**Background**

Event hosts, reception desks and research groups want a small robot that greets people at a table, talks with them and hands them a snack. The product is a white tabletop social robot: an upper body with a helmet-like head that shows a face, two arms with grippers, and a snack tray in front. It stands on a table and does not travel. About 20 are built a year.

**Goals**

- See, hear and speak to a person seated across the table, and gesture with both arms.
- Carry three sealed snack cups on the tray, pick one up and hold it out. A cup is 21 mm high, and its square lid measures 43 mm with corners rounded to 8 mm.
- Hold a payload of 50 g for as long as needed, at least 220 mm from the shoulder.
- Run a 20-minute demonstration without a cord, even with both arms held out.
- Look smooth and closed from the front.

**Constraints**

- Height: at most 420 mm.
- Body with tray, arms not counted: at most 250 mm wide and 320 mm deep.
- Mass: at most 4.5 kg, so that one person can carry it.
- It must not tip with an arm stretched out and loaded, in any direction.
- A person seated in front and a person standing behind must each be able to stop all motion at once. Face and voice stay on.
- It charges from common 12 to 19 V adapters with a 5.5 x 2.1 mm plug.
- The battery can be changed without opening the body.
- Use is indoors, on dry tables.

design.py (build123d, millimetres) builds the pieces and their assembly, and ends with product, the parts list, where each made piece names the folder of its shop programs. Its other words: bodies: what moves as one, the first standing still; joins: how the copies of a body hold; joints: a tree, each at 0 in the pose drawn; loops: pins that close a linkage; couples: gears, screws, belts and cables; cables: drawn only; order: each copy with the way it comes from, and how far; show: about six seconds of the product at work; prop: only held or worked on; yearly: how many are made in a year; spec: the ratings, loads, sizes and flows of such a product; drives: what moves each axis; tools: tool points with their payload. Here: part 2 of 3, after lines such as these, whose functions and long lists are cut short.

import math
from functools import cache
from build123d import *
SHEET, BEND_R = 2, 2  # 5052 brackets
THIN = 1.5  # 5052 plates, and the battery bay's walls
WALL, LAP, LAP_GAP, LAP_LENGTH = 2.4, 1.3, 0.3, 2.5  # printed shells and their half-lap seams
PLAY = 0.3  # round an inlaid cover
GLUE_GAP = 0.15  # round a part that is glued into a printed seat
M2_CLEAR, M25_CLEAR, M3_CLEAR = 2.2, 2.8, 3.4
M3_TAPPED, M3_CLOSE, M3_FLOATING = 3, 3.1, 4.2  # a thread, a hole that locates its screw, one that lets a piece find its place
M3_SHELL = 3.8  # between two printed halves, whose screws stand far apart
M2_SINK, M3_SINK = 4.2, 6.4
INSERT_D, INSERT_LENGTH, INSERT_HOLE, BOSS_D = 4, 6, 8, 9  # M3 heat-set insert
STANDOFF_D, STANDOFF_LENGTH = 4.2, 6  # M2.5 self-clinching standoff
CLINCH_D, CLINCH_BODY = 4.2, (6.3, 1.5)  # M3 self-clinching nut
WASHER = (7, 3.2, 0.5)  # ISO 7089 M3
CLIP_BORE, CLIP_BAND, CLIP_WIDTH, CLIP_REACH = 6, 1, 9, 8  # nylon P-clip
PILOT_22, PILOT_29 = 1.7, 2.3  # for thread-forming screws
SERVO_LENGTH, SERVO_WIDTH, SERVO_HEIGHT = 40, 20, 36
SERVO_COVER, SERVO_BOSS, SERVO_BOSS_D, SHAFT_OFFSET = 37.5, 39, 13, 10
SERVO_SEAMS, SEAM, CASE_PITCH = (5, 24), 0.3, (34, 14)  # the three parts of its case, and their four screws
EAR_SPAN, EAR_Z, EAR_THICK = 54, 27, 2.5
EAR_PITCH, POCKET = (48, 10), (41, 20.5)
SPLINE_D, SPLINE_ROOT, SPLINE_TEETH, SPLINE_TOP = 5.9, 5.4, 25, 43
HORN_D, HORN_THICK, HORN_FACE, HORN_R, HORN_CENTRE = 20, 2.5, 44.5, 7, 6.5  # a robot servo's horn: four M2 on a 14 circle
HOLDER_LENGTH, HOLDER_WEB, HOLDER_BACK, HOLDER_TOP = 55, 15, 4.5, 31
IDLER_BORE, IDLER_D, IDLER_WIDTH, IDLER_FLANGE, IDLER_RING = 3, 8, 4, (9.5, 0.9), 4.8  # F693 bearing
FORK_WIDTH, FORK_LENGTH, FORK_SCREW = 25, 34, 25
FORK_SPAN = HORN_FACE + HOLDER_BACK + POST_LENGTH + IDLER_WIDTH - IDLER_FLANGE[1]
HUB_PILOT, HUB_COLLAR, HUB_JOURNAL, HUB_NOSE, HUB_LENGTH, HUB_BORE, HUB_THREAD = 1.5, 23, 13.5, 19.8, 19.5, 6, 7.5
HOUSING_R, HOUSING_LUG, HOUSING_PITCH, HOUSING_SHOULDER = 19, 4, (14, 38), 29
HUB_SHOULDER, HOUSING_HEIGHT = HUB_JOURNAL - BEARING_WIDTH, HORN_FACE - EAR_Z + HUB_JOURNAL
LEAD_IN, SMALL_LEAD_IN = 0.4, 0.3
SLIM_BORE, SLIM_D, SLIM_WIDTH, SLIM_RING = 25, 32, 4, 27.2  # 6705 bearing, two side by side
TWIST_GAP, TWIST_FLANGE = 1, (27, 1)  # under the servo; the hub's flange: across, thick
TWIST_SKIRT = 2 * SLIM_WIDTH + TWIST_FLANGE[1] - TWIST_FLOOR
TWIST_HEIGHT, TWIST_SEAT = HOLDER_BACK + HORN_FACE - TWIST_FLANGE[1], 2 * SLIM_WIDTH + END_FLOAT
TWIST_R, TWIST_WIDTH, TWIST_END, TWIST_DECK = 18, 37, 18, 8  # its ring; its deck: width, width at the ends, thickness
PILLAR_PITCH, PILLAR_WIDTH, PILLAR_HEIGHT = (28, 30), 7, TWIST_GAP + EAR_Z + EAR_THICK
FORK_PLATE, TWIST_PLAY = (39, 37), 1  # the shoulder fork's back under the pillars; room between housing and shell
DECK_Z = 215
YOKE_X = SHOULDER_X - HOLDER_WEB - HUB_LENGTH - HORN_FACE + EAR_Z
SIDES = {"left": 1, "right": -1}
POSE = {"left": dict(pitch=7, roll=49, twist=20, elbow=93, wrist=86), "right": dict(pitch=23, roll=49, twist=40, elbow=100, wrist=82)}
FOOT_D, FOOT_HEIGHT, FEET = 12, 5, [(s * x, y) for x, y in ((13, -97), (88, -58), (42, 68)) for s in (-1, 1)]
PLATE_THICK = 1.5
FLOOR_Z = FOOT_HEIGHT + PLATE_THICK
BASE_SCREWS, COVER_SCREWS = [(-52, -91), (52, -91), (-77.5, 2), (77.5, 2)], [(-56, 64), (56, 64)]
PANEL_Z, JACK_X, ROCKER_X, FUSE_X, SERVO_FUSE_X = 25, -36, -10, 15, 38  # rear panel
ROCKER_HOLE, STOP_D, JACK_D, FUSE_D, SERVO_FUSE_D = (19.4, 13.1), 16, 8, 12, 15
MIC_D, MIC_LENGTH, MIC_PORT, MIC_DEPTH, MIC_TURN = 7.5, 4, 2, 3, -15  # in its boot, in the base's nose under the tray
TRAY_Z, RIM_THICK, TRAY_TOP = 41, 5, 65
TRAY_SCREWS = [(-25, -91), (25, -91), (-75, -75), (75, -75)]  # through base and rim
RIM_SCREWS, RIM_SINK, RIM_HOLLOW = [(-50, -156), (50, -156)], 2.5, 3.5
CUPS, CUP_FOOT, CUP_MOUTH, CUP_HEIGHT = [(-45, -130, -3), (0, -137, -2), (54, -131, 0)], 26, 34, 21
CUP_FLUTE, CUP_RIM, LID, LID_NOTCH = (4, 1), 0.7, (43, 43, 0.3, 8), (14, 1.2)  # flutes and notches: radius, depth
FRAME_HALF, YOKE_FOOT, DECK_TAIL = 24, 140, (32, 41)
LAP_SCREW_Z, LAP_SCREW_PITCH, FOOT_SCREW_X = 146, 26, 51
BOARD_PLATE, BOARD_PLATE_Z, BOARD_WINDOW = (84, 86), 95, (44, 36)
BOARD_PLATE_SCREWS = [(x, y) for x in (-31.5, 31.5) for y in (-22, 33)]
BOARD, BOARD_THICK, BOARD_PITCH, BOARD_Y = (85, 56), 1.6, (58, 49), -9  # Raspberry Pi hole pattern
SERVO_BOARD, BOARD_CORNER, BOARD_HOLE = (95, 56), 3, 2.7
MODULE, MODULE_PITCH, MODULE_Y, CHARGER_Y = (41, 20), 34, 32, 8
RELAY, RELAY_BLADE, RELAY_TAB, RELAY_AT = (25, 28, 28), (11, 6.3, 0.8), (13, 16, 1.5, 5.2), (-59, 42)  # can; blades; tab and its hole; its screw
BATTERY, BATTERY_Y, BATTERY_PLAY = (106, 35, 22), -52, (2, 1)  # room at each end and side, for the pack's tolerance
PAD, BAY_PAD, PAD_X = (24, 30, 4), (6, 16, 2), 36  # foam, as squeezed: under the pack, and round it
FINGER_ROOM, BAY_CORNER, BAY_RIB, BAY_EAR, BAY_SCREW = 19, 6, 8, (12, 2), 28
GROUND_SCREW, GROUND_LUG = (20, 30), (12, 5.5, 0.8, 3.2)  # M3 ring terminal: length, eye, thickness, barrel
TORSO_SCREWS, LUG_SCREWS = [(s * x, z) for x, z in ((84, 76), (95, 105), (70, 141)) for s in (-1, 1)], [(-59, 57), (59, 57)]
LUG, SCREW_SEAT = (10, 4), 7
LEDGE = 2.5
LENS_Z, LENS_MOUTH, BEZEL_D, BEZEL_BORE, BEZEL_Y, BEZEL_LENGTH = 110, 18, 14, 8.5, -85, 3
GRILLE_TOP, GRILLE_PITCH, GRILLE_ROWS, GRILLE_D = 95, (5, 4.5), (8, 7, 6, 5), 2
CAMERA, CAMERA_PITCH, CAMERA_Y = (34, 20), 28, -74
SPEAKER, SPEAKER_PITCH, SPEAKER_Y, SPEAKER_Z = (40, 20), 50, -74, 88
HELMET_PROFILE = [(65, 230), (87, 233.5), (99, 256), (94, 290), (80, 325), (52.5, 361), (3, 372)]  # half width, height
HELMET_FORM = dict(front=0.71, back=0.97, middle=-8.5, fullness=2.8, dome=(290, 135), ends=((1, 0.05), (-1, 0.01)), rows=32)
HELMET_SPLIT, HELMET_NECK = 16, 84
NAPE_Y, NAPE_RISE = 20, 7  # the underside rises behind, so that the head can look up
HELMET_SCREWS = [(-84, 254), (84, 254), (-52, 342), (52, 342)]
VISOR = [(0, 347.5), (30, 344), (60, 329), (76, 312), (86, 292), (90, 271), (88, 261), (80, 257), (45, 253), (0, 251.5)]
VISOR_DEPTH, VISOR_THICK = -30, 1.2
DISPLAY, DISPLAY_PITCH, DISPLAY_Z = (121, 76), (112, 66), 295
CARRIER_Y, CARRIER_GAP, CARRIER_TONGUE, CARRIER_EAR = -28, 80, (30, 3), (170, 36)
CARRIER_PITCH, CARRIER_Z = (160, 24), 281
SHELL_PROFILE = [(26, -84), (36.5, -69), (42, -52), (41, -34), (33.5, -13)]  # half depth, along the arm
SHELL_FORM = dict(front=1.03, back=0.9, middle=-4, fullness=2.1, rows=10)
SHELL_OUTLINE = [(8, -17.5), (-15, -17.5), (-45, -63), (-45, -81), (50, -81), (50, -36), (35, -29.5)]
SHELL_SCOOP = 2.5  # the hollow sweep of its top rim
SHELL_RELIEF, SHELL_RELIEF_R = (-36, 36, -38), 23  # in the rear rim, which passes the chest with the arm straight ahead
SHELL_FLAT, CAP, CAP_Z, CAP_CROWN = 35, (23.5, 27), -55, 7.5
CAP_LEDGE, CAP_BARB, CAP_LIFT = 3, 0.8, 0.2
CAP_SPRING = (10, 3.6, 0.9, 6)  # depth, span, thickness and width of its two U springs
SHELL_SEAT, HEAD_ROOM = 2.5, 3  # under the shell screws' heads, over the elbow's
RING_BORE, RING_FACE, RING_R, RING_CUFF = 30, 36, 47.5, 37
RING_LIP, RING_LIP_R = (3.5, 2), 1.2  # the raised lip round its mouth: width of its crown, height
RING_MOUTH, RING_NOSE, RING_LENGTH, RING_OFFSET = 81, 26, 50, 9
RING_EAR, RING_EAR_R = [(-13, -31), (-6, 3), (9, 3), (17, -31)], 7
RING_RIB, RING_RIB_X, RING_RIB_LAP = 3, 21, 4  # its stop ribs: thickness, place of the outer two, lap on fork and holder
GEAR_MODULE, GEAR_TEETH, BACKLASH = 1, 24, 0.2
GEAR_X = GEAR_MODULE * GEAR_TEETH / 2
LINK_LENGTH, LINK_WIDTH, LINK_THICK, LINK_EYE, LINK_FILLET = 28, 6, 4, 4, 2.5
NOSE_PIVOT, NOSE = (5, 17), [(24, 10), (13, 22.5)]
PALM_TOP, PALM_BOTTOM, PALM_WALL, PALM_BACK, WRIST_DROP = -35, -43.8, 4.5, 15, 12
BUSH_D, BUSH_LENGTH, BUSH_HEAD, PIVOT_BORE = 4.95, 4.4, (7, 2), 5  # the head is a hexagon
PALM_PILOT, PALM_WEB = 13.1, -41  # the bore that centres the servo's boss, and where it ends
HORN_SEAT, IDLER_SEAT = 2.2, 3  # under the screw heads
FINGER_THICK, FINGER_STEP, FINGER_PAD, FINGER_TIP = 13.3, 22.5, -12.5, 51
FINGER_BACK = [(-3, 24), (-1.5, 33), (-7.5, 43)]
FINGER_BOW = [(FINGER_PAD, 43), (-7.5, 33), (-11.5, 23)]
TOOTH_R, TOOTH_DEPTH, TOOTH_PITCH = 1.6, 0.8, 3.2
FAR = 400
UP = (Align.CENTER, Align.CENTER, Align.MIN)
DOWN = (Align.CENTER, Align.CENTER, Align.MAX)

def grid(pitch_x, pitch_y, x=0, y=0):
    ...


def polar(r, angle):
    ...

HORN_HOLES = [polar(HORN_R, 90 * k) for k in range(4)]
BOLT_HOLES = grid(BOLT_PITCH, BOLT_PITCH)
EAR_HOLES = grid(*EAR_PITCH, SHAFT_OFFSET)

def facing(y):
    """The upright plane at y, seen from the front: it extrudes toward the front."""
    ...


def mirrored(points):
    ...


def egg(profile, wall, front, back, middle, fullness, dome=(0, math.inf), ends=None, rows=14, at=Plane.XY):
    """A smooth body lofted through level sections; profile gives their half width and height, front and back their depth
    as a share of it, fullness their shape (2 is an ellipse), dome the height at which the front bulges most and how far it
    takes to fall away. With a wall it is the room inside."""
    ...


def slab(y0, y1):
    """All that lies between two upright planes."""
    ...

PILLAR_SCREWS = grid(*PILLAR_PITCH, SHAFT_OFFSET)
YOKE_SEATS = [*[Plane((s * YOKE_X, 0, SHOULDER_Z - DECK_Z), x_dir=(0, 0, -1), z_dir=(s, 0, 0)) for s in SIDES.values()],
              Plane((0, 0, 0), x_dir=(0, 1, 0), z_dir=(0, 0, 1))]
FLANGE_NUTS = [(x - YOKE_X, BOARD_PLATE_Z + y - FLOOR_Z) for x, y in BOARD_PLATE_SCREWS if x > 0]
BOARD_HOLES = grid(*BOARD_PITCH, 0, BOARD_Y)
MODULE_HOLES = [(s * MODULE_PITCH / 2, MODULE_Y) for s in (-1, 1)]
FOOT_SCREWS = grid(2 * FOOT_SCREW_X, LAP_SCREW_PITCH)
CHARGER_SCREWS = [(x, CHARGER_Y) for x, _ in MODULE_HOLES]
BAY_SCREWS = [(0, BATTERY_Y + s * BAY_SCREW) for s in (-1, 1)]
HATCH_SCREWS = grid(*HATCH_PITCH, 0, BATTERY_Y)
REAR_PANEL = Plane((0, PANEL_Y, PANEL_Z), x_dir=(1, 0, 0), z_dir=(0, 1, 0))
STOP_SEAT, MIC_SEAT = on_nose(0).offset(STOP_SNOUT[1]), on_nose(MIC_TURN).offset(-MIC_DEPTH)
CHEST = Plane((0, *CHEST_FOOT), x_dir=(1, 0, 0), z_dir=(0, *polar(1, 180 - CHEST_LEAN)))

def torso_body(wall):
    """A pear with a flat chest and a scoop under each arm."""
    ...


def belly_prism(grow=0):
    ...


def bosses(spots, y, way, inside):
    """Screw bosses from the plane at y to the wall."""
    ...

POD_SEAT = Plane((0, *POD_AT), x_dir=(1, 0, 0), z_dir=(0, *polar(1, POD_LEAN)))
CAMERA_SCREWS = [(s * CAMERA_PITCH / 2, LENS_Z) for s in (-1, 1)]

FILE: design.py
def make_belly_panel():
    with BuildPart() as fittings:
        with BuildSketch(facing(CAMERA_Y)), Locations(CAMERA_SCREWS):
            Circle(5 / 2)
        extrude(amount=30)
        with BuildSketch(facing(BEZEL_Y + BEZEL_LENGTH + 1.5)), Locations((0, LENS_Z)):
            Circle(LENS_MOUTH / 2 + 1)
        extrude(amount=30)
    with BuildPart() as panel:
        add(belly_prism())
        add(torso_body(LAP - 0.05) - belly_prism(-LEDGE - PLAY), mode=Mode.SUBTRACT)
        add(torso_body(WALL), mode=Mode.SUBTRACT)
        add(fittings.part)
        add(torso_body(0), mode=Mode.INTERSECT)
        with Locations(facing(BEZEL_Y)), Locations((0, LENS_Z)):
            Cone(BEZEL_D / 2, LENS_MOUTH / 2 + 1, 6, align=UP, mode=Mode.SUBTRACT)
            Hole(BEZEL_D / 2, BEZEL_LENGTH)
            Hole(BEZEL_D / 2 - 1, 10)
        with BuildSketch(facing(BEZEL_Y)):
            for row, count in enumerate(GRILLE_ROWS):
                with Locations((0, GRILLE_TOP - row * GRILLE_PITCH[1])), GridLocations(GRILLE_PITCH[0], 0, count, 1):
                    Circle(GRILLE_D / 2)
        extrude(amount=12, both=True, mode=Mode.SUBTRACT)
        with Locations(facing(CAMERA_Y)), Locations(CAMERA_SCREWS):
            Hole(PILOT_22 / 2, 6.5)
    return panel.part


def make_lens_bezel():
    outer, inner = BEZEL_D / 2 - GLUE_GAP, BEZEL_BORE / 2
    with BuildPart() as bezel:
        with BuildSketch(Plane.XZ):
            Polygon((inner, 0), (outer, 0), (outer, BEZEL_LENGTH), (inner + 1, BEZEL_LENGTH), (inner, BEZEL_LENGTH - 1))
        revolve()
    return bezel.part


# ================================================================ head
@cache
def helmet_body(wall):
    return egg(HELMET_PROFILE, wall, **HELMET_FORM)


def visor_outline(grow=0):
    with BuildSketch() as outline:
        with BuildLine():
            Spline(*VISOR, *mirrored(VISOR), periodic=True)
        make_face()
        if grow:
            offset(amount=grow)
    return outline.sketch


def visor_prism(grow=0):
    return extrude(facing(VISOR_DEPTH) * visor_outline(grow), FAR / 4, dir=(0, -1, 0), mode=Mode.PRIVATE)


NAPE = Plane((0, NAPE_Y, HELMET_PROFILE[0][1])).rotated((NAPE_RISE, 0, 0))


@cache
def helmet_shell():
    with BuildPart() as shell:
        add(split(helmet_body(0), NAPE, mode=Mode.PRIVATE))
        add(split(helmet_body(WALL), NAPE.offset(WALL), mode=Mode.PRIVATE), mode=Mode.SUBTRACT)
        with Locations((0, 0, HELMET_PROFILE[0][1])):
            Hole(HELMET_NECK / 2, 3 * WALL)
    return shell.part


CARRIER_SCREWS = grid(*CARRIER_PITCH, 0, CARRIER_Z)


def make_helmet_front():
    with BuildPart() as pads:
        with BuildSketch(facing(CARRIER_Y)), Locations([(x + math.copysign(15, x), z) for x, z in CARRIER_SCREWS]):
            SlotCenterToCenter(30, BOSS_D)
        extrude(amount=INSERT_HOLE + 1.5)
        with BuildSketch(facing(HELMET_SPLIT)):
            for x, z in HELMET_SCREWS:
                with Locations((x + math.copysign(15, x), z)):
                    SlotCenterToCenter(30, BOSS_D)
        extrude(amount=INSERT_HOLE + 1.5)
        add(helmet_body(WALL - LAP_GAP), mode=Mode.INTERSECT)
    with BuildPart() as front:
        add(helmet_shell() & slab(-FAR, HELMET_SPLIT + LAP_LENGTH))
        add(slab(HELMET_SPLIT, FAR) - helmet_body(LAP), mode=Mode.SUBTRACT)
        add(visor_prism(PLAY) - helmet_body(LAP), mode=Mode.SUBTRACT)
        add(visor_prism(-LEDGE), mode=Mode.SUBTRACT)
        add(pads.part)
        for y, spots in ((CARRIER_Y, CARRIER_SCREWS), (HELMET_SPLIT, HELMET_SCREWS)):
            with Locations(facing(y)), Locations(spots):
                Hole(INSERT_D / 2, INSERT_HOLE)
    return front.part


def make_helmet_rear():
    with BuildPart() as rear:
        add(helmet_shell() & slab(HELMET_SPLIT, FAR))
        add(slab(-FAR, HELMET_SPLIT + LAP_LENGTH + LAP_GAP) & helmet_body(LAP - LAP_GAP), mode=Mode.SUBTRACT)
        add(bosses(HELMET_SCREWS, HELMET_SPLIT, 1, helmet_body(WALL - LAP_GAP)))
        with Locations(facing(HELMET_SPLIT + SCREW_SEAT)), Locations(HELMET_SCREWS):
            Hole(M3_SHELL / 2, SCREW_SEAT)
            Cylinder(M3_SINK / 2, FAR, align=DOWN, mode=Mode.SUBTRACT)
    return rear.part


def make_visor():
    with BuildPart() as visor:
        add(visor_prism())
        add(helmet_body(LAP - VISOR_THICK - 0.05), mode=Mode.INTERSECT)
        add(helmet_body(LAP - 0.05), mode=Mode.SUBTRACT)
    return visor.part


# ================================================================ arm shells
def shell_body(wall):
    """The upper arm's ball, with its flat on the outer side, +x; the roll axis is y and the arm runs down."""
    with BuildPart() as body:
        add(egg(SHELL_PROFILE, wall, **SHELL_FORM, at=Plane((0, 0, 0), x_dir=(0, 1, 0), z_dir=(0, 0, 1))))
        split(bisect_by=Plane.YZ.offset(SHELL_FLAT - wall), keep=Keep.BOTTOM)
    return body.part


CAP_SEAT = Plane((SHELL_FLAT, 0, CAP_Z), x_dir=(0, 0, -1), z_dir=(1, 0, 0))


def make_left_arm_shell():
    leg = FORK_SPAN / 2
    with BuildPart() as room:
        add(shell_body(WALL))
        with Locations((0, 0, -FORK_SCREW)):
            Box(FORK_WIDTH, FAR, BOSS_D, mode=Mode.SUBTRACT)  # pads on the fork's legs
        Box(FORK_WIDTH + 2 * PLAY, FORK_SPAN, 2 * FORK_LENGTH)
    with BuildPart() as shell:
        with BuildSketch(Plane.XZ):
            with BuildLine():
                Polyline(*SHELL_OUTLINE)
                SagittaArc(SHELL_OUTLINE[-1], SHELL_OUTLINE[0], SHELL_SCOOP)
            make_face()
        extrude(amount=FAR / 4, both=True)
        add(shell_body(0), mode=Mode.INTERSECT)
        add(room.part, mode=Mode.SUBTRACT)
        with Locations(SHELL_RELIEF):
            Sphere(SHELL_RELIEF_R, rotation=(0, 0, 135), mode=Mode.SUBTRACT)
        with Locations((0, SHAFT_OFFSET, -FORK_LENGTH - PILLAR_HEIGHT)):  # round the twist's bearings
            Cylinder(TWIST_R + TWIST_PLAY, TWIST_HEIGHT, align=DOWN, mode=Mode.SUBTRACT)
        for s in (-1, 1):
            with Locations(Plane((0, s * (leg + SHELL_SEAT), -FORK_SCREW), z_dir=(0, s, 0))):
                Hole(M3_CLEAR / 2, 2 * SHELL_SEAT)
                Cylinder(M3_SINK / 2, 20, align=UP, mode=Mode.SUBTRACT)
        with BuildSketch(CAP_SEAT):
            Ellipse(CAP[0] + PLAY, CAP[1] + PLAY)
        extrude(amount=-LAP, mode=Mode.SUBTRACT)
        with BuildSketch(CAP_SEAT):
            Ellipse(CAP[0] - CAP_LEDGE, CAP[1] - CAP_LEDGE)
        extrude(amount=-WALL, mode=Mode.SUBTRACT)
    return shell.part


def make_right_arm_shell():
    with BuildPart() as shell:
        mirror(make_left_arm_shell(), about=Plane.XZ)
    return shell.part


def make_arm_cap():
    """Snaps into the window through which the arm's leads are threaded; a screwdriver through the shell's top presses its springs in."""
    depth, span, thick, width = CAP_SPRING
    window = CAP[1] - CAP_LEDGE
    edge = window * math.sqrt(1 - (width / 2 / (CAP[0] - CAP_LEDGE)) ** 2)  # where the barb's corners meet the window
    hook, tip, catch = edge - PLAY, window + CAP_BARB, -WALL - CAP_LIFT
    with BuildPart() as cap:
        with BuildSketch(Plane.XZ):
            with BuildLine():
                crown = TangentArc((0, CAP_CROWN), (CAP[1], 0), tangent=(1, 0))
                hollow = TangentArc((0, CAP_CROWN - WALL), (hook - span - 0.5, -LAP), tangent=(1, 0))
                Polyline(crown @ 1, (CAP[1], -LAP), hollow @ 1)
                Line(crown @ 0, hollow @ 0)
            make_face()
        revolve()
        scale(by=(CAP[0] / CAP[1], 1, 1), about=(0, 0, 0))
        with BuildSketch(Plane.YZ):
            with Locations((hook - span / 2, -LAP)):
                SlotOverall(2 * depth, span, rotation=90)
                SlotOverall(2 * (depth - thick), span - 2 * thick, rotation=90, mode=Mode.SUBTRACT)
                Rectangle(span, depth, align=UP[1:], mode=Mode.SUBTRACT)
                Rectangle(span, 2 * PLAY, align=(Align.MIN, Align.MAX), mode=Mode.SUBTRACT)  # frees the outer leg
            Polygon((hook, catch), (hook, catch - 4.5), (tip, catch - 0.8), (tip, catch))
            mirror(about=Plane.YZ)
        extrude(amount=width / 2, both=True)
    return cap.part


def ring_body(wall):
    """About z, with the mouth at z = 0; the room inside runs out at the cuff."""
    with BuildPart() as body:
        with BuildSketch(Plane.XZ):
            with BuildLine():
                nose = Spline((RING_FACE - wall / 2, RING_LIP[1] + wall), (RING_R - wall, RING_NOSE), tangents=((1, 0.6), (0, 1)))
                tail = TangentArc(nose @ 1, (RING_CUFF + 1.5 - wall, RING_LENGTH - 1), tangent=(0, 1))
                Polyline(tail @ 1, (RING_CUFF - wall, RING_LENGTH + 0.5), (RING_CUFF - wall, 2 * RING_LENGTH), (0, 2 * RING_LENGTH), (0, RING_LIP[1] + wall), nose @ 0)
            make_face()
        revolve()
    return body.part


def make_forearm_ring():
    """The elbow axis is x and the forearm runs down; two ears reach back over the fork. Their screws lie on one axis,
    and three ribs keep the ring from swinging about it."""
    mouth = Pos(0, RING_OFFSET, -RING_MOUTH)
    tip, seat = RING_RIB_LAP - FORK_WIDTH / 2, -FORK_LENGTH - PLAY / 2
    tab = -FORK_LENGTH - HOLDER_BACK - EAR_Z
    with BuildPart() as room:
        add(mouth * ring_body(WALL))
        with Locations((0, 0, -FORK_SCREW)):
            Box(FAR, 2 * BOSS_D, BOSS_D, mode=Mode.SUBTRACT)  # pads on the fork's legs
        Box(FORK_SPAN, FORK_WIDTH + 2 * PLAY, 2 * FORK_LENGTH + 1)
        Cylinder(HORN_D / 2, FORK_SPAN + 2 * HEAD_ROOM, rotation=(0, 90, 0))  # round the elbow's screw heads
        with BuildSketch(Plane.YZ.offset(-RING_RIB_X), Plane.YZ.offset(RING_RIB_X)):  # two ribs under the fork's back
            Polygon((tip, seat), (tip - RING_R, seat), (tip - RING_R, seat - RING_RIB - RING_R), (tip, seat - RING_RIB))
        with BuildSketch(Plane.YZ), Locations((-HOLDER_LENGTH / 2 - PLAY, tab + RING_RIB_LAP)):  # one at the end of the wrist holder's tab
            Rectangle(RING_R, RING_R, align=Align.MAX)
        extrude(amount=RING_RIB / 2, both=True, mode=Mode.SUBTRACT)
    with BuildPart() as lip:
        with BuildSketch(Plane.XZ):
            Polygon((RING_BORE, RING_LIP[1]), (RING_BORE, 0), (RING_BORE + RING_LIP[0], 0), (RING_FACE, RING_LIP[1]))
            fillet(vertices().group_by(Axis.Y)[0], RING_LIP_R)
        revolve()
    with BuildPart() as ring:
        with BuildSketch(Plane.YZ):
            Polygon((-FAR / 4, -FAR / 4), (FAR / 4, -FAR / 4), (FAR / 4, RING_EAR[0][1]), *reversed(RING_EAR), (-FAR / 4, RING_EAR[0][1]))
            fillet(vertices().group_by(Axis.Y)[-1], RING_EAR_R)
        extrude(amount=FAR / 4, both=True)
        add(mouth * ring_body(0), mode=Mode.INTERSECT)
        add(room.part, mode=Mode.SUBTRACT)
        with Locations(mouth):
            Hole(RING_BORE, 3 * WALL)
            add(lip.part)
        for s in (-1, 1):
            with Locations(Plane((s * (FORK_SPAN / 2 + SHELL_SEAT), 0, -FORK_SCREW), z_dir=(s, 0, 0))):
                Hole(M3_CLEAR / 2, 2 * SHELL_SEAT)
                Cylinder(M3_SINK / 2, 20, align=UP, mode=Mode.SUBTRACT)
    return ring.part


# ================================================================ gripper: y forward, z = 0 at its servo's bottom
WRIST_SEAT = Plane((0, -PALM_BACK, -WRIST_DROP), x_dir=(1, 0, 0), z_dir=(0, 1, 0))
PALM_EARS = [(x - GEAR_X, y) for x, y in EAR_HOLES]
NOSE_PIVOTS = [(s * NOSE_PIVOT[0], NOSE_PIVOT[1]) for s in (-1, 1)]
FINGER_PIVOT = (NOSE_PIVOT[0] - GEAR_X, NOSE_PIVOT[1])


def make_palm():
    middle, post = SHAFT_OFFSET - GEAR_X, -EAR_Z - EAR_THICK
    left, right = middle - EAR_SPAN / 2 - 1, middle + EAR_SPAN / 2 + 1
    with BuildPart() as palm:
        with BuildSketch(Plane.XY.offset(PALM_BOTTOM)):
            Polygon((left, -PALM_BACK), (right, -PALM_BACK), (right, NOSE[0][1]), *NOSE, *mirrored(NOSE), (left, NOSE[0][1]))
            fillet(vertices().group_by(Axis.Y)[-1], 12)
            fillet(vertices().group_by(Axis.Y)[0], 3)
        extrude(amount=PALM_TOP - PALM_BOTTOM)
        with Locations((middle, 0, PALM_TOP)):
            Box(right - left, SERVO_WIDTH, post - PALM_TOP, align=UP)  # posts under the servo's ears
        with Locations((middle, 0, -SERVO_COVER - PLAY)):
            Box(*POCKET, FAR, align=UP, mode=Mode.SUBTRACT)
        with BuildSketch(facing(-PALM_BACK)), Locations((0, -WRIST_DROP)):
            Circle(HORN_D / 2 + 1)
            Polygon((-HORN_D / 2 - 1, 0), (-HORN_D, PALM_TOP + WRIST_DROP), (HORN_D, PALM_TOP + WRIST_DROP), (HORN_D / 2 + 1, 0))
        extrude(amount=-PALM_WALL)
        with Locations(WRIST_SEAT.offset(PALM_WALL)):
            Hole(HORN_CENTRE / 2, PALM_WALL)
            with Locations(HORN_HOLES):
                CounterBoreHole(M2_CLEAR / 2, M2_SINK / 2, PALM_WALL - HORN_SEAT, PALM_WALL)
        with Locations((-GEAR_X, 0, PALM_WEB)):  # this bore and the idler's hole set the gears' centres
            Cylinder(HORN_D / 2 + 0.5, 10, align=DOWN, mode=Mode.SUBTRACT)
            Hole(PALM_PILOT / 2, 10)
        with Locations((-GEAR_X, 0, -SERVO_COVER - PLAY)):
            Cone(PALM_PILOT / 2, PALM_PILOT / 2 + SMALL_LEAD_IN, SMALL_LEAD_IN, align=DOWN, mode=Mode.SUBTRACT)
        with Locations((GEAR_X, 0, PALM_BOTTOM + IDLER_SEAT)):
            Hole(M3_CLOSE / 2, 10)
            Cylinder(M3_SINK / 2, 10, align=UP, mode=Mode.SUBTRACT)
        with Locations(NOSE_PIVOTS):
            Hole(3.2 / 2)
        with Locations(PALM_EARS):
            Hole(PILOT_29 / 2)
    return palm.part


def link_outline(hub=LINK_EYE):
    with BuildSketch() as outline:
        Rectangle(LINK_LENGTH, LINK_WIDTH, align=(Align.MIN, Align.CENTER))
        Circle(hub)
        with Locations((LINK_LENGTH, 0)):
            Circle(LINK_EYE)
        fillet([v for v in vertices() if abs(v.Y) > 1], LINK_FILLET)
    return outline.sketch


def gear_link_outline(teeth):
    """An arm along x on a sector of involute teeth, 20 degrees; teeth lists their angles."""
    pitch, pressure = GEAR_X, math.radians(20)
    base, tip, root = pitch * math.cos(pressure), pitch + GEAR_MODULE, pitch - 1.25 * GEAR_MODULE

    def flank(r, side):
        roll = math.acos(base / r)
        half = (math.pi * GEAR_MODULE - BACKLASH) / (4 * pitch) + math.tan(pressure) - pressure - math.tan(roll) + roll
        return polar(r, side * math.degrees(half))

    with BuildSketch() as tooth:
        with BuildLine():
            for side in (-1, 1):
                ThreePointArc(flank(base, side), flank(pitch, side), flank(tip, side))
                TangentArc(polar(root, side * TOOTH_STEP / 2), flank(base, side), tangent=polar(1, side * (TOOTH_STEP / 2 - 90)))
            Line(flank(tip, -1), flank(tip, 1))
            Polyline(polar(root, -TOOTH_STEP / 2), (0, 0), polar(root, TOOTH_STEP / 2))
        make_face()
    with BuildSketch() as outline:
        add(link_outline(root))
        for angle in teeth:
            add(tooth.sketch, rotation=angle)
    return outline.sketch


TOOTH_STEP = 360 / GEAR_TEETH
IDLER_TEETH = [TOOTH_STEP * k for k in range(5, 14)]
DRIVE_TEETH = [-TOOTH_STEP * (k + 0.5) for k in range(4, 14)]


def make_drive_link():
    with BuildPart() as link:
        extrude(gear_link_outline(DRIVE_TEETH), LINK_THICK, dir=(0, 0, -1))
        Hole(HORN_CENTRE / 2)
        with Locations((LINK_LENGTH, 0)):
            Hole(PIVOT_BORE / 2)
        with Locations([(x, y, -HORN_SEAT) for x, y in HORN_HOLES]):
            Hole(M2_CLEAR / 2)
            Cylinder(M2_SINK / 2, LINK_THICK, align=DOWN, mode=Mode.SUBTRACT)
    return link.part


def make_idler_link():
    with BuildPart() as link:
        extrude(gear_link_outline(IDLER_TEETH), LINK_THICK, dir=(0, 0, -1))
        with Locations((0, 0), (LINK_LENGTH, 0)):
            Hole(PIVOT_BORE / 2)
    return link.part


def make_guide_link():
    with BuildPart() as link:
        extrude(link_outline(), LINK_THICK, dir=(0, 0, -1))
        with Locations((0, 0), (LINK_LENGTH, 0)):
            Hole(PIVOT_BORE / 2)
    return link.part


def finger_outline():
    """From the geared link's pivot; +x is outward. The bow and the pad are serrated."""
    with BuildSketch() as outline:
        with BuildLine():
            back = ThreePointArc(*FINGER_BACK)
            Polyline(back @ 1, (FINGER_PAD + 3, FINGER_TIP), (FINGER_PAD, FINGER_TIP), FINGER_BOW[0])
            bow = ThreePointArc(*FINGER_BOW)
            Polyline(bow @ 1, FINGER_PIVOT, (FINGER_PIVOT[0] + LINK_EYE, FINGER_PIVOT[1]), back @ 0)
        make_face()
        SlotCenterPoint((FINGER_PIVOT[0] / 2, FINGER_PIVOT[1] / 2), FINGER_PIVOT, 2 * LINK_EYE)
        Polygon((FINGER_PIVOT[0] - LINK_EYE, FINGER_PIVOT[1]), FINGER_PIVOT, FINGER_BOW[-1])
        fillet([vertices().sort_by_distance(corner)[0] for corner in (back @ 0, back @ 1, (FINGER_BACK[0][0], FINGER_PIVOT[1]))], LINK_EYE)
        count = round(bow.length / TOOTH_PITCH)
        scallops = [bow @ ((k + 0.5) / count) + (bow % ((k + 0.5) / count)).rotate(Axis.Z, -90) * (TOOTH_R - TOOTH_DEPTH) for k in range(count)]
        scallops += [(FINGER_PAD - TOOTH_R + TOOTH_DEPTH, FINGER_TIP - (k + 0.8) * TOOTH_PITCH) for k in range(2)]
        with Locations(*scallops):
            Circle(TOOTH_R, mode=Mode.SUBTRACT)
    return outline.sketch


def make_idler_finger():
    with BuildPart() as finger:
        extrude(finger_outline(), FINGER_THICK, dir=(0, 0, -1))
        with Locations((0, FINGER_STEP, PALM_BOTTOM - PALM_TOP)):
            Box(FAR, FAR, FAR, align=(Align.CENTER, Align.MAX, Align.MAX), mode=Mode.SUBTRACT)  # room for the links
        with Locations((0, 0), FINGER_PIVOT):
            Hole(3.2 / 2)
    return finger.part


def make_drive_finger():
    with BuildPart() as finger:
        mirror(make_idler_finger(), about=Plane.YZ)
    return finger.part


def make_pivot_bush():
    """The pivot's journal and its nut; a 7 mm socket holds its head."""
    with BuildPart() as bush:
        Cylinder(BUSH_D / 2, BUSH_LENGTH, align=DOWN)
        chamfer(bush.edges().group_by(Axis.Z)[-1], SMALL_LEAD_IN)
        with BuildSketch(Plane.XY.offset(-BUSH_LENGTH)):
            RegularPolygon(BUSH_HEAD[0] / 2, 6, major_radius=False)
        extrude(amount=-BUSH_HEAD[1])
        Hole(M3_TAPPED / 2)
    return bush.part


BOARD_SCREWS = grid(*BOARD_PITCH)


def make_servo_board():
    with BuildPart() as board:
        with BuildSketch():
            RectangleRounded(*SERVO_BOARD, BOARD_CORNER)
            with Locations(BOARD_SCREWS):
                Circle(BOARD_HOLE / 2, mode=Mode.SUBTRACT)
        extrude(amount=BOARD_THICK)
    return board.part


# ================================================================ bought parts
def spline_profile():
    step = 360 / SPLINE_TEETH
    return [polar(d / 2, step * (k + part)) for k in range(SPLINE_TEETH) for d, part in ((SPLINE_D, 0), (SPLINE_ROOT, 0.5))]


def make_servo_case():
    """The shaft is the z axis, the bottom is at z = 0 and the case runs toward +x."""
    with BuildPart() as case:
        with Locations((SHAFT_OFFSET, 0, 0)):
            Box(SERVO_LENGTH, SERVO_WIDTH, SERVO_HEIGHT, align=UP)
        fillet(case.edges().filter_by(Axis.Z), 1.5)
        fillet(case.edges().group_by(Axis.Z)[0], 0.6)
        with BuildSketch(*[Plane.XY.offset(z) for z in SERVO_SEAMS]), Locations((SHAFT_OFFSET, 0)):
            Rectangle(SERVO_LENGTH, SERVO_WIDTH)
            RectangleRounded(SERVO_LENGTH - 2 * SEAM, SERVO_WIDTH - 2 * SEAM, 1.5 - SEAM, mode=Mode.SUBTRACT)
        extrude(amount=SEAM, mode=Mode.SUBTRACT)
        with BuildSketch(Plane.XY.offset(EAR_Z)):
            with Locations((SHAFT_OFFSET, 0)):
                RectangleRounded(EAR_SPAN, SERVO_WIDTH - 1, 1.5)
            with Locations(EAR_HOLES):
                Circle(4.2 / 2, mode=Mode.SUBTRACT)
        extrude(amount=EAR_THICK)
        with BuildSketch(Plane.XY.offset(SERVO_HEIGHT)), Locations((8, 0)):
            SlotOverall(34, SERVO_WIDTH - 2)
        extrude(amount=SERVO_COVER - SERVO_HEIGHT)
        with Locations((0, 0, SERVO_BOSS)):
            Cylinder(SERVO_BOSS_D / 2, 2, align=DOWN)
            Hole(6.1 / 2, 8)
        with BuildSketch(), Locations(grid(*CASE_PITCH, SHAFT_OFFSET)):  # the heads of the case's four screws
            Circle(2.2)
            Circle(1.7, mode=Mode.SUBTRACT)
            Rectangle(2, 0.5)
            Rectangle(0.5, 2)
        extrude(amount=1.2, mode=Mode.SUBTRACT)
    return case.part


def make_servo_output():
    with BuildPart() as output:
        with Locations((0, 0, SERVO_BOSS + 0.3)):
            Cylinder(6 / 2, 8.2, align=DOWN)
        with BuildSketch(Plane.XY.offset(SERVO_BOSS + 0.3)):
            Polygon(*spline_profile())
        extrude(amount=SPLINE_TOP - SERVO_BOSS - 0.3)
        with Locations((0, 0, SPLINE_TOP)):
            Hole(3 / 2, 7)
    return output.part


def make_horn():
    with BuildPart() as horn:
        Cylinder(HORN_D / 2, HORN_THICK, align=DOWN)
        Cylinder(9 / 2, HORN_FACE - SERVO_BOSS - 0.5, align=DOWN)
        with BuildSketch(Plane.XY.offset(SPLINE_TOP - HORN_FACE)):
            Polygon(*spline_profile())
        extrude(amount=-10, mode=Mode.SUBTRACT)
        Hole(3.2 / 2)
        with Locations(HORN_HOLES):
            Hole(2 / 2)
    return horn.part


def make_ring(outer, inner, length):
    with BuildPart() as ring:
        Cylinder(outer / 2, length, align=UP)
        Hole(inner / 2)
    return ring.part


def make_idler_outer():
    with BuildPart() as ring:
        Cylinder(IDLER_D / 2, IDLER_WIDTH, align=UP)
        with Locations((0, 0, IDLER_WIDTH)):
            Cylinder(IDLER_FLANGE[0] / 2, IDLER_FLANGE[1], align=DOWN)
        Hole(IDLER_RING / 2 + 0.1)
        with Locations((0, 0, 0), (0, 0, IDLER_WIDTH)):
            Hole(6.8 / 2, 0.3)
    return ring.part


HEADS = {("ISO4762", 2): (3.8, 2, 1.5), ("ISO4762", 3): (5.5, 3, 2.5), ("ISO7380", 3): (5.7, 1.65, 2),
         ("ISO7045", 2.5): (5, 2.1, 0), ("ISO7045", 3): (5.6, 2.4, 0), ("TAPPING", 2.2): (4.2, 1.8, 0), ("TAPPING", 2.9): (5.5, 2.4, 0)}

def make_screw(standard, d, length):
    head, height, key = HEADS[standard, d]
    point = (0.1 * d, 0.8 * d) if standard == "TAPPING" else (0.38 * d, 0.12 * d)
    with BuildPart() as screw:
        with BuildSketch(Plane.XZ):
            Polygon((0, -length), (point[0], -length), (d / 2, point[1] - length), (d / 2, 0), (head / 2, 0), (head / 2, height), (0, height))
            fillet(vertices().group_by(Axis.Y)[-1].sort_by(Axis.X)[-1], {"ISO4762": 0.1, "ISO7380": 0.85}.get(standard, 0.55) * height)
        revolve()
        with BuildSketch(Plane.XY.offset(height)):
            if key:
                RegularPolygon(key / 2, 6, major_radius=False)
            else:
                Rectangle(0.5 * head, 0.14 * head)
                Rectangle(0.14 * head, 0.5 * head)
        extrude(amount=-0.55 * height, mode=Mode.SUBTRACT)
    return screw.part


def make_insert():
    with BuildPart() as insert:
        Cylinder(INSERT_D / 2, INSERT_LENGTH, align=DOWN)
        Hole(3 / 2)
    return insert.part


def make_clinch_nut():
    with BuildPart() as nut:
        Cylinder(CLINCH_BODY[0] / 2, CLINCH_BODY[1], align=UP)
        Cylinder(CLINCH_D / 2, 0.9, align=DOWN)
        Hole(3 / 2)
    return nut.part


def make_nut(d, across, thick):
    with BuildPart() as nut:
        with BuildSketch():
            RegularPolygon(across / 2, 6, major_radius=False)
            Circle(d / 2, mode=Mode.SUBTRACT)
        extrude(amount=thick)
    return nut.part


def make_clip():
    """Its screw is the z axis, and the cables run along y through the loop toward +x."""
    outer = CLIP_BORE / 2 + CLIP_BAND
    with BuildPart() as clip:
        with BuildSketch(Plane.XZ):
            with Locations((-CLIP_WIDTH / 2, 0)):
                Rectangle(CLIP_REACH + CLIP_WIDTH / 2, 2 * CLIP_BAND, align=(Align.MIN, Align.MIN))
            with Locations((CLIP_REACH, outer)):
                Circle(outer)
                Circle(CLIP_BORE / 2, mode=Mode.SUBTRACT)
        extrude(amount=CLIP_WIDTH / 2, both=True)
        Hole(M3_CLEAR / 2)
    return clip.part


def make_foot():
    with BuildPart() as foot:
        Cone(10 / 2, FOOT_D / 2, FOOT_HEIGHT, align=DOWN)
    return foot.part


def make_module(size, holes, blocks, hole=BOARD_HOLE):
    """A bought circuit board; blocks are its larger parts: x, y, length, width, height."""
    with BuildPart() as module:
        with BuildSketch():
            RectangleRounded(*size, 2)
            with Locations(holes):
                Circle(hole / 2, mode=Mode.SUBTRACT)
        extrude(amount=BOARD_THICK)
        for x, y, *block in blocks:
            with Locations((x, y, BOARD_THICK)):
                Box(*block, align=UP)
    return module.part


MODULE_SCREWS = [(x, 0) for x, _ in MODULE_HOLES]
MODULE_PARTS = [(0, 0, 10, 10, 6), (-9.5, 0, 6, 12, 8), (9.5, 0, 6, 12, 8)]  # coil, terminals


def make_computer():
    ports = [(33, y, 19, width, height) for y, width, height in ((-19, 14, 16), (-1, 14, 16), (18, 16, 13.5))]
    return make_module(BOARD, grid(*BOARD_PITCH, -10), [*ports, (-10, 24.5, 51, 5, 8.5), (-13, 4, 15, 15, 7), (3, -16.5, 4, 22, 5.5), (-16, -24.5, 8, 7, 3)])


def make_camera():
    with BuildPart() as camera:
        add(make_module(CAMERA, [(x, 0) for x, _ in CAMERA_SCREWS], [(0, -7, 10, 4, 3)], hole=2.4))
        Box(12, 12, 5, align=DOWN)
        Cylinder(8 / 2, CAMERA_Y - BEZEL_Y - 1, align=DOWN)
    return camera.part


def make_speaker():
    with BuildPart() as speaker:
        with BuildSketch():
            SlotOverall(SPEAKER_PITCH + 7, 8)
            RectangleRounded(*SPEAKER, 5)
            with Locations([(s * SPEAKER_PITCH / 2, 0) for s in (-1, 1)]):
                Circle(2.4 / 2, mode=Mode.SUBTRACT)
        extrude(amount=2)
        with BuildSketch():
            SlotOverall(SPEAKER[0] - 6, SPEAKER[1] - 4)
        extrude(amount=5)
        Cylinder(13 / 2, 8, align=UP)
    return speaker.part


def make_display():
    """Its standoffs end at z = 0 and the screen looks toward -z."""
    with BuildPart() as display:
        with Locations((0, 0, -3)):
            Box(*DISPLAY, 6, align=DOWN)
            with Locations((0, 25)):
                Box(60, 8, 6, align=UP)  # video and supply sockets
        with Locations(grid(*DISPLAY_PITCH)):
            Cylinder(5.5 / 2, 3, align=DOWN)
            Hole(2.5 / 2, 5.5)
    return display.part


def make_block(length, width, height, corner=1):
    with BuildPart() as block:
        with BuildSketch():
            RectangleRounded(length, width, corner)
        extrude(amount=height)
    return block.part


RELAY_FACE = RELAY_TAB[0] - 6 + RELAY[0]  # from its screw to the root of its blades
RELAY_PINS = {"in": (7, 14), "out": (-7, 14), "coil": (0, 22), "ground": (0, 6)}


def make_relay():
    """Lies on its side, with its tab's screw on the z axis and its blades toward +x."""
    with BuildPart() as relay:
        with Locations((RELAY_FACE, 0)):
            Box(*RELAY, align=(Align.MAX, Align.CENTER, Align.MIN))
        with Locations((RELAY_FACE - RELAY[0], 0)):
            Box(*RELAY_TAB[:3], align=(Align.MAX, Align.CENTER, Align.MIN))
        Hole(RELAY_TAB[3] / 2)
        with Locations([(RELAY_FACE, y, z) for y, z in RELAY_PINS.values()]):
            Box(*RELAY_BLADE, align=(Align.MIN, Align.CENTER, Align.CENTER))
    return relay.part


def make_ground_lug():
    length, eye, thick, barrel = GROUND_LUG
    with BuildPart() as lug:
        with BuildSketch():
            Circle(eye / 2)
            Rectangle(length, barrel - 0.8, align=(Align.MAX, Align.CENTER))
            Circle(3.2 / 2, mode=Mode.SUBTRACT)
        extrude(amount=thick)
        with BuildSketch(Plane.YZ.offset(-length)), Locations((0, barrel / 2 + 0.1)):
            Circle(barrel / 2)
        extrude(amount=length / 2)
    return lug.part


def make_microphone():
    with BuildPart() as microphone:
        Cylinder(MIC_D / 2, MIC_LENGTH, align=UP)
    return microphone.part


def make_rocker():
    with BuildPart() as rocker:
        Box(21, 15, 2, align=UP)
        Box(19, 12.7, 11, align=DOWN)
        Box(7.8, 4.8, 17, align=DOWN)
        with BuildSketch(Plane.XZ):
            Polygon((-8.3, 2), (8.3, 2), (8.3, 5), (-8.3, 3))
            Polygon((-9.5, -9), (9.5, -9), (10.1, -PLATE_THICK), (-10.1, -PLATE_THICK))  # sprung wings
        extrude(amount=4, both=True)
    return rocker.part


def make_panel_part(steps):
    """A round part for a panel, whose face is z = 0: diameter, from, to."""
    with BuildPart() as part:
        for d, low, high in steps:
            with Locations((0, 0, low)):
                Cylinder(d / 2, high - low, align=UP)
    return part.part


def make_stop_button():
    with BuildPart() as button:
        add(make_panel_part([(10, -30, -24), (STOP_D, -24, 0), (19, 0, 4), (12, 4, 9), (24, 9, 17)]))
        fillet(button.edges().group_by(Axis.Z)[-1], 4)
    return button.part


def make_jack():
    with BuildPart() as jack:
        add(make_panel_part([(6.5, -13, -8), (JACK_D, -8, 0), (10, 0, 2)]))
        with Locations((0, 0, 2)):
            Hole(5.7 / 2, 9)
    return jack.part


def lid_outline():
    radius, depth = LID_NOTCH
    with BuildSketch() as outline:
        RectangleRounded(*LID[:2], LID[3])
        with PolarLocations(LID[0] / 2 + radius - depth, 4):
            Circle(radius, mode=Mode.SUBTRACT)
    return outline.sketch


def make_cup():
    """Four lobes, and the rim on which its lid is sealed."""
    radius, depth = CUP_FLUTE
    with BuildPart() as cup:
        for z, side in ((0, CUP_FOOT), (CUP_HEIGHT - CUP_RIM, CUP_MOUTH)):
            with BuildSketch(Plane.XY.offset(z)):
                RectangleRounded(side, side, 6)
        loft()
        fillet(cup.edges().group_by(Axis.Z)[0], 2)
        lean = math.degrees(math.atan2((CUP_MOUTH - CUP_FOOT) / 2, CUP_HEIGHT - CUP_RIM))
        with PolarLocations(CUP_FOOT / 2 + radius - depth, 4):
            Cylinder(radius, 3 * CUP_HEIGHT, rotation=(0, lean, 0), mode=Mode.SUBTRACT)
        extrude(Pos(Z=CUP_HEIGHT) * lid_outline(), CUP_RIM, dir=(0, 0, -1))
    return cup.part


def make_lid():
    with BuildPart() as lid:
        extrude(lid_outline(), LID[2], dir=(0, 0, 1))
    return lid.part


# ================================================================ where each copy stands, what it moves with, and when it goes in
PLACES, BODIES, JOINS, JOINTS, DRIVES, COUPLES, LOOPS, TOOLS, ORDER, FRAMES = {}, {"frame": []}, [], [], [], [], [], [], [], {}
LINKS = ("shoulder", "upper arm", "elbow link", "forearm", "hand")
FLIP = Rot(180, 0, 0)


def frame(origin, x, z):
    return Plane(origin, x_dir=x, z_dir=z).location


def point(place, *at):
    return [round(v, 4) for v in (place * Pos(*at)).position] if at else point(place, 0, 0, 0)


def direction(place, *way):
    return [round(v, 6) for v in (place * Pos(*way)).position - place.position]


def put(piece, place, body):
    PLACES.setdefault(piece, []).append(place)
    BODIES.setdefault(body, []).append(f"{piece}-{len(PLACES[piece])}")
    return BODIES[body][-1]


def step(steps, copies, place, travel, way=(0, 0, 1)):
    steps.append({"put": copies, "from": direction(place, *way), "travel": travel} if steps else {"put": copies})


def fit(steps, piece, place, body, travel=20, way=(0, 0, 1), spots=((0, 0),), join=None):
    """Puts a copy of the piece at each spot of a place, from the given way."""
    copies = [put(piece, place * Pos(*spot), body) for spot in spots]
    step(steps, copies, place, travel, way)
    JOINS.extend([copy, *join] for copy in copies if join)
    return copies[0]


def screws(steps, piece, place, body, spots=((0, 0),)):
    fit(steps, piece, place, body, SCREWS[piece][2] + 3, spots=spots)


def clinch(steps, sheet, face, body, spots=((0, 0),)):
    fit(steps, "Clinch nut", face, body, 5, spots=spots, join=(sheet, "press"))


def group(steps, name, inner, place, travel, way=(0, 0, 1)):
    steps.append({"group": name, "steps": inner})
    step(steps, [f"@{name}"], place, travel, way)


def arm_to(name, pose):
    """The joint values that take an arm from where it is drawn to a pose."""
    return {f"{name} {joint}": angle - POSE[name][joint] for joint, angle in pose.items()}


def hinge(name, on, moves, place, axis=(0, 0, 1), limits=None, drawn=0, **more):
    JOINTS.append({"name": name, "type": "hinge", "on": on, "moves": moves, "at": point(place), "axis": direction(place, *axis), **more})
    if limits:
        JOINTS[-1]["range"] = [limit - drawn for limit in limits]


SCREWS = {"Horn screw": ("ISO4762", 2, 5), "Twist screw": ("ISO4762", 2, 8), "Hub screw": ("ISO4762", 2, 16), "Housing screw": ("ISO4762", 3, 35),
          "Centre screw": ("ISO7045", 3, 6), "Servo screw": ("ISO7045", 3, 6), "Shell screw": ("ISO7045", 3, 12),
          "Short screw": ("ISO7380", 3, 5), "Bracket screw": ("ISO7380", 3, 6), "Frame screw": ("ISO7380", 3, 8), "Lug screw": ("ISO7380", 3, 10),
          "Pivot screw": ("ISO7380", 3, 14),
          "Board screw": ("ISO7045", 2.5, 6), "Palm screw": ("TAPPING", 2.9, 9.5), "Panel screw": ("TAPPING", 2.2, 6.5)}
VOLTS, STALL_AMPS = 7.4, 2.5  # the pack; the most that one servo draws
STALL = {"Servo": 1.5, "Shoulder servo": 3.4, "Hand servo": 0.5}  # N m at 7.4 V, all in the same standard case
DUTY = 0.25  # the share of stall torque that a servo holds for good: 0.6 A, which heats its motor by 1.2 W
SHUNT_MILLIOHMS, COIL_AMPS = 30, 0.2  # in each servo's return; the relay's coil


def servo(steps, kind, joint, place, horn, fixed, moving, speed, screw="Servo screw", ears=Pos(Z=EAR_Z + EAR_THICK), way=1, in_fork=False):
    """A servo at place with its horn's face at horn."""
    unit = [put(f"{kind} case", place, fixed), put(f"{kind} output", horn * Pos(Z=-HORN_FACE), moving)]
    step(steps, unit, place, 45, (0, 0, way))
    screws(steps, screw, place * ears, fixed, EAR_HOLES)
    fit(steps, "Horn", horn, moving, 12)
    if not in_fork:
        screws(steps, "Centre screw", horn, moving)
    DRIVES.append({"joint": joint, "by": unit, "rated": round(DUTY * STALL[kind], 3), "peak": STALL[kind], "speed": speed})
    FRAMES[f"{joint} servo"] = place


def in_holder(holder, end):
    """The place of a servo whose shaft is at that end of a holder."""
    return holder * Pos(end * SHAFT_OFFSET, 0, 0) * Rot(Z=90 + 90 * end)


def pivot_holder(steps, holder, end, body):
    """A holder that a fork will straddle, with the post for the idler bearing."""
    inner = []
    copy = fit(inner, "Holder", holder, body)
    fit(inner, "Idler post", holder * Pos(end * SHAFT_OFFSET, 0, SHEET - HOLDER_BACK) * FLIP, body, 8, (0, 0, -1), join=(copy, "press"))
    group(steps, f"{body} holder", inner, holder, 10, (0, 1, 0))


def pivot_fork(steps, fork, fixed, moving, piece="Fork"):
    """A fork on the bench: with its leg on an anvil, the idler bearing is pressed in up to its flange."""
    copy, idler = fit(steps, piece, fork, moving), fork * FLIP * Pos(Z=FORK_SPAN / 2 + IDLER_FLANGE[1] - IDLER_WIDTH)
    rings = [put(f"Idler {ring} ring", idler, body) for ring, body in (("outer", moving), ("inner", fixed))]
    step(steps, rings, idler, 8)
    JOINS.append([rings[0], copy, "press"])
    return copy


def limb_fork(steps, fork, fixed, body, piece="Fork"):
    """A fork with the nuts for its shell."""
    copy = pivot_fork(steps, fork, fixed, body, piece)
    for leg in (fork, fork * FLIP):
        clinch(steps, copy, leg * Pos(FORK_SCREW, 0, SHEET - FORK_SPAN / 2), body)


def back_holder(steps, fork, holder, body):
    """The holder of the next servo, on a fork's back."""
    inner = []
    clinch(inner, fit(inner, "Holder", holder, body), holder * Pos(Z=SHEET - HOLDER_BACK), body, BOLT_HOLES)
    group(steps, f"{body} holder", inner, holder, 10)
    fork_back(steps, fork, body)


def twist_joint(steps, joint, seat, horn, fixed, moving):
    """The twist is built on the bench. Here the bearings set the axis: the hub draws the servo into line by its horn,
    in the play of its ears' holes, before the ears' screws are tightened."""
    unit, inner = [], []
    housing = fit(unit, "Twist housing", seat, fixed)
    servo(unit, "Servo", joint, seat * Pos(Z=TWIST_GAP), horn, fixed, moving, 90, ears=Pos(Z=EAR_Z) * FLIP, way=-1)
    hub = fit(inner, "Twist hub", horn, moving)
    for z in (SLIM_WIDTH - TWIST_SKIRT, -TWIST_SKIRT):
        rings = [put(f"Twist {ring} ring", horn * Pos(Z=z), body) for ring, body in (("outer", fixed), ("inner", moving))]
        step(inner, rings, horn, 12, (0, 0, -1))
        JOINS.extend([[rings[0], housing, "glue"], [rings[1], hub, "press"]])  # retaining compound, as at the shoulder
    group(unit, f"{joint} hub", inner, horn, 15)
    group(steps, joint, unit, seat, 10)
    screws(steps, "Frame screw", seat * Pos(Z=-SHEET) * FLIP, fixed, PILLAR_SCREWS)


def bearing_joint(steps, name, seat, horn, moving):
    """The housing, the bearing and the hub over a servo in the yoke. The servo sets the axis: the hub centres on its horn,
    the bearing slides into the loose housing and draws it into line, and only then is the housing screwed down."""
    inner, housing = [], fit(steps, "Bearing housing", seat, "frame", 35)
    hub = fit(inner, "Hub", horn, moving)
    rings = [put(f"Bearing {ring} ring", horn * Pos(Z=HUB_SHOULDER), body) for ring, body in (("outer", "frame"), ("inner", moving))]
    step(inner, rings, horn, 15)
    group(steps, f"{name} hub", inner, horn, 20)
    screws(steps, "Hub screw", horn * Pos(Z=HUB_JOURNAL), moving, HORN_HOLES)
    screws(steps, "Housing screw", seat * Pos(Z=HOUSING_HEIGHT), "frame", grid(*HOUSING_PITCH))
    JOINS.extend([[rings[0], housing, "glue"], [rings[1], hub, "press"]])  # retaining compound sets the outer ring where it has come to stand


def fork_back(steps, fork, body):
    screws(steps, "Bracket screw", fork * frame((FORK_LENGTH - SHEET, 0, 0), (0, 1, 0), (-1, 0, 0)), body, BOLT_HOLES)


def close_fork(steps, fork, fixed, moving):
    """Screws one leg to the horn, and the other's bearing to its post."""
    screws(steps, "Horn screw", fork * Pos(Z=FORK_SPAN / 2), moving, HORN_HOLES)
    screws(steps, "Centre screw", fork * Pos(Z=FORK_SPAN / 2 - SHEET), moving)
    screws(steps, "Frame screw", fork * FLIP * Pos(Z=FORK_SPAN / 2 + IDLER_FLANGE[1]), fixed)


BAY = Pos(0, BATTERY_Y, FOOT_HEIGHT)


def lay_out_base():
    plate, top = Pos(Z=FOOT_HEIGHT), Pos(Z=FLOOR_Z)
    sole = fit(ORDER, "Base plate", plate, "frame")
    clinch(ORDER, sole, plate * FLIP, "frame", [(x, -y) for x, y in (*FOOT_SCREWS, *BAY_SCREWS, GROUND_SCREW, RELAY_AT)])
    clinch(ORDER, sole, top, "frame", HATCH_SCREWS)
    fit(ORDER, "Foot", plate, "frame", 5, (0, 0, -1), FEET, (sole, "glue"))
    fit(ORDER, "Standoff", plate, "frame", 10, (0, 0, -1), CHARGER_SCREWS, (sole, "press"))
    fit(ORDER, "Main switch", REAR_PANEL.location * Pos(ROCKER_X, 0), "frame", 20, join=(sole, "snap"))
    for piece, nut, x in (("Charge socket", "Socket nut", JACK_X), ("Fuse holder", "Fuse nut", FUSE_X), ("Servo fuse holder", "Servo fuse nut", SERVO_FUSE_X)):
        panel_part(ORDER, piece, nut, REAR_PANEL.location * Pos(x, 0) * Rot(Z=30), PLATE_THICK)
    fit(ORDER, "Charger", plate * Pos(0, CHARGER_Y, STANDOFF_LENGTH), "frame")
    screws(ORDER, "Board screw", plate * Pos(Z=STANDOFF_LENGTH + BOARD_THICK), "frame", CHARGER_SCREWS)
    fit(ORDER, "Relay", top * Pos(*RELAY_AT), "frame")
    fit(ORDER, "Washer", top * Pos(*RELAY_AT, RELAY_TAB[2]), "frame")
    screws(ORDER, "Bracket screw", top * Pos(*RELAY_AT, RELAY_TAB[2] + WASHER[2]), "frame")
    steps, middle = [], PAD[2] + BATTERY[2] / 2
    end, side = BATTERY[0] / 2 + BATTERY_PLAY[0], BATTERY[1] / 2 + BATTERY_PLAY[1]
    bay = fit(steps, "Battery bay", BAY, "frame")
    for s in (-1, 1):
        fit(steps, "Bay pad", BAY * frame((s * end, 0, middle), (0, 1, 0), (-s, 0, 0)), "frame", 30, (0, s, 0), [(k * (side - BAY_RIB / 2), 0) for k in (-1, 1)], (bay, "glue"))
    fit(steps, "Bay pad", BAY * frame((0, -side, middle), (-1, 0, 0), (0, 1, 0)), "frame", 30, (0, -1, 0), [(-PAD_X, 0), (PAD_X, 0)], (bay, "glue"))
    group(ORDER, "bay", steps, BAY, 20)
    screws(ORDER, "Bracket screw", top * Pos(Z=BAY_EAR[1]), "frame", BAY_SCREWS)
    for turn in (0, 180):
        steps, post = [], top * Rot(Z=turn) * Pos(YOKE_X, 0)
        upright = fit(steps, "Upright", post, "frame")
        for s in (-1, 1):
            clinch(steps, upright, post * frame((0, s * (FRAME_HALF - SHEET), 0), (1, 0, 0), (0, -s, 0)), "frame", [(x, s * z) for x, z in FLANGE_NUTS])
        group(ORDER, f"upright at {turn}", steps, post, 20)
    screws(ORDER, "Short screw", top * Pos(Z=SHEET), "frame", FOOT_SCREWS)
    fit(ORDER, "Ground lug", top * Pos(*GROUND_SCREW), "frame")
    screws(ORDER, "Short screw", top * Pos(*GROUND_SCREW, GROUND_LUG[2]), "frame")

    steps, spots = [], [(x, -y) for x, y in BASE_SCREWS]
    base = fit(steps, "Base", Pos(), "frame")
    fit(steps, "Insert", top * FLIP, "frame", 10, spots=spots, join=(base, "press"))
    fit(steps, "Microphone", MIC_SEAT.location * FLIP, "frame", 15, join=(base, "press"))
    panel_part(steps, "Stop button", "Stop nut", STOP_SEAT.location, WALL)
    group(ORDER, "base", steps, top, 160)
    screws(ORDER, "Frame screw", plate * FLIP, "frame", spots)


def panel_part(steps, piece, nut, place, wall):
    fit(steps, piece, place, "frame", 45)
    fit(steps, nut, place * Pos(Z=-wall) * FLIP, "frame", 40)


def close_base():
    """The power parts are wired while they stand open on the base plate; then the empty cover slides over them."""
    steps, panel, spots = [], REAR_PANEL.location, [(x, -y) for x, y in COVER_SCREWS]
    cover = fit(steps, "Base cover", Pos(), "frame")
    fit(steps, "Insert", Pos(Z=FLOOR_Z) * FLIP, "frame", 10, spots=spots, join=(cover, "press"))
    group(ORDER, "base cover", steps, panel, 80)
    screws(ORDER, "Frame screw", Pos(Z=FOOT_HEIGHT) * FLIP, "frame", spots)


CLIP_SCREWS = [(x, y) for x, y in BOARD_PLATE_SCREWS if y > 0]  # the rear plate's upper screws also hold the clips of the arms' leads


def lay_out_frame():
    """The computer faces the belly, the servo board the back."""
    for side, board, shift, module in ((-1, "Computer", 10, "Amplifier"), (1, "Servo board", 0, "Logic converter")):
        steps, plate = [], frame((0, side * FRAME_HALF, BOARD_PLATE_Z), (-side, 0, 0), (0, side, 0))
        sheet = fit(steps, "Board plate", plate, "frame")
        fit(steps, "Standoff", plate, "frame", 10, (0, 0, -1), BOARD_HOLES + MODULE_HOLES, (sheet, "press"))
        group(ORDER, f"{board.lower()} plate", steps, plate, 20)
        screws(ORDER, "Short screw", plate * Pos(Z=THIN), "frame", [spot for spot in BOARD_PLATE_SCREWS if side < 0 or spot not in CLIP_SCREWS])
        FRAMES[board], FRAMES[module] = plate * Pos(shift, BOARD_Y, STANDOFF_LENGTH), plate * Pos(0, MODULE_Y, STANDOFF_LENGTH)
        fit(ORDER, board, FRAMES[board], "frame")
        fit(ORDER, module, FRAMES[module], "frame")
        screws(ORDER, "Board screw", plate * Pos(Z=STANDOFF_LENGTH + BOARD_THICK), "frame", BOARD_HOLES + MODULE_HOLES)

    steps, deck = [], Pos(Z=DECK_Z)
    yoke = fit(steps, "Yoke", deck, "frame")
    for seat in YOKE_SEATS:
        clinch(steps, yoke, deck * seat.location * Pos(Z=-SHEET) * FLIP, "frame", grid(*HOUSING_PITCH))
    laps = [frame((s * YOKE_X, 0, LAP_SCREW_Z), (0, 1, 0), (s, 0, 0)) for s in SIDES.values()]
    pair = [(k * LAP_SCREW_PITCH / 2, 0) for k in (-1, 1)]
    for lap in laps:
        clinch(steps, yoke, lap * Pos(Z=-SHEET) * FLIP, "frame", pair)
    joints = [*[("Shoulder servo", f"{name} pitch", f"{name} shoulder", -s * POSE[name]["pitch"], 90) for name, s in SIDES.items()], ("Servo", "pan", "neck", 0, 60)]
    for seat, (kind, joint, moving, turn, speed) in zip(YOKE_SEATS, joints):
        seat = deck * seat.location
        horn = seat * Pos(Z=HORN_FACE - EAR_Z) * Rot(Z=turn)
        servo(steps, kind, joint, seat * Pos(Z=-EAR_Z), horn, "frame", moving, speed)
        bearing_joint(steps, joint, seat, horn, moving)
    group(ORDER, "yoke", steps, deck, 30)
    for lap in laps:
        screws(ORDER, "Bracket screw", lap * Pos(Z=SHEET), "frame", pair)


def from_behind(y, x=0, z=0):
    """A place on the upright plane at y that looks backward; its x is the robot's -x."""
    return frame((x, y, z), (-1, 0, 0), (0, 1, 0))


def lay_out_chest():
    """The torso's front and the tray. The display's leads are on the computer by now; camera and speaker are plugged in, on their long leads, while the front still stands clear."""
    steps, inner = [], []
    front = fit(steps, "Torso front", Pos(), "frame")
    fit(steps, "Insert", from_behind(0), "frame", 10, spots=TORSO_SCREWS + LUG_SCREWS, join=(front, "press"))
    fit(steps, "Collar", CHEST.location, "frame", 10, join=(front, "glue"))
    panel = fit(inner, "Belly panel", Pos(), "frame", join=(front, "glue"))
    fit(inner, "Lens bezel", facing(BEZEL_Y + BEZEL_LENGTH).location * Pos(0, LENS_Z), "frame", 12, join=(panel, "glue"))
    fit(inner, "Camera", from_behind(CAMERA_Y, 0, LENS_Z), "frame", 15)
    screws(inner, "Panel screw", from_behind(CAMERA_Y + BOARD_THICK), "frame", CAMERA_SCREWS)
    group(steps, "belly panel", inner, Pos(), 30, (0, -1, 0))
    fit(steps, "Speaker", from_behind(SPEAKER_Y, 0, SPEAKER_Z), "frame", 30)
    screws(steps, "Panel screw", from_behind(SPEAKER_Y + 2), "frame", [(s * SPEAKER_PITCH / 2, SPEAKER_Z) for s in (-1, 1)])
    group(ORDER, "torso front", steps, Pos(), 80, (0, -1, 0))
    screws(ORDER, "Lug screw", from_behind(LUG[1]), "frame", LUG_SCREWS)

    steps, under = [], Pos(Z=TRAY_Z + RIM_THICK) * FLIP
    tray = fit(steps, "Tray", Pos(Z=TRAY_Z + RIM_THICK), "frame")
    fit(steps, "Insert", under, "frame", 10, spots=[(x, -y) for x, y in TRAY_SCREWS + RIM_SCREWS], join=(tray, "press"))
    fit(steps, "Tray rim", Pos(Z=TRAY_Z), "frame", 10, (0, 0, -1))
    screws(steps, "Frame screw", under * Pos(Z=RIM_THICK - RIM_SINK), "frame", [(x, -y) for x, y in RIM_SCREWS])
    group(ORDER, "tray", steps, Pos(), 60, (0, -1, 0))
    fit(ORDER, "Shell screw", under * Pos(Z=RIM_THICK + WALL), "frame", 45, spots=[(x, -y) for x, y in TRAY_SCREWS])


def close_torso():
    """Through the open back the arms' leads are plugged into the servo board and laid in their clips; then the rear half goes on, once its stop button is plugged in."""
    for x, y in CLIP_SCREWS:
        clip = from_behind(FRAME_HALF + THIN, x, BOARD_PLATE_Z + y) * Rot(Z=180 * (x > 0))
        fit(ORDER, "Cable clip", clip, "frame", 10)
        screws(ORDER, "Frame screw", clip * Pos(Z=2 * CLIP_BAND), "frame")
    steps = []
    fit(steps, "Torso rear", Pos(), "frame")
    panel_part(steps, "Stop button", "Stop nut", POD_SEAT.location, WALL)
    group(ORDER, "torso rear", steps, Pos(), 90, (0, 1, 0))
    fit(ORDER, "Shell screw", from_behind(SCREW_SEAT), "frame", 70, spots=TORSO_SCREWS)


THRUST = Pos(Z=PALM_BOTTOM - WASHER[2])
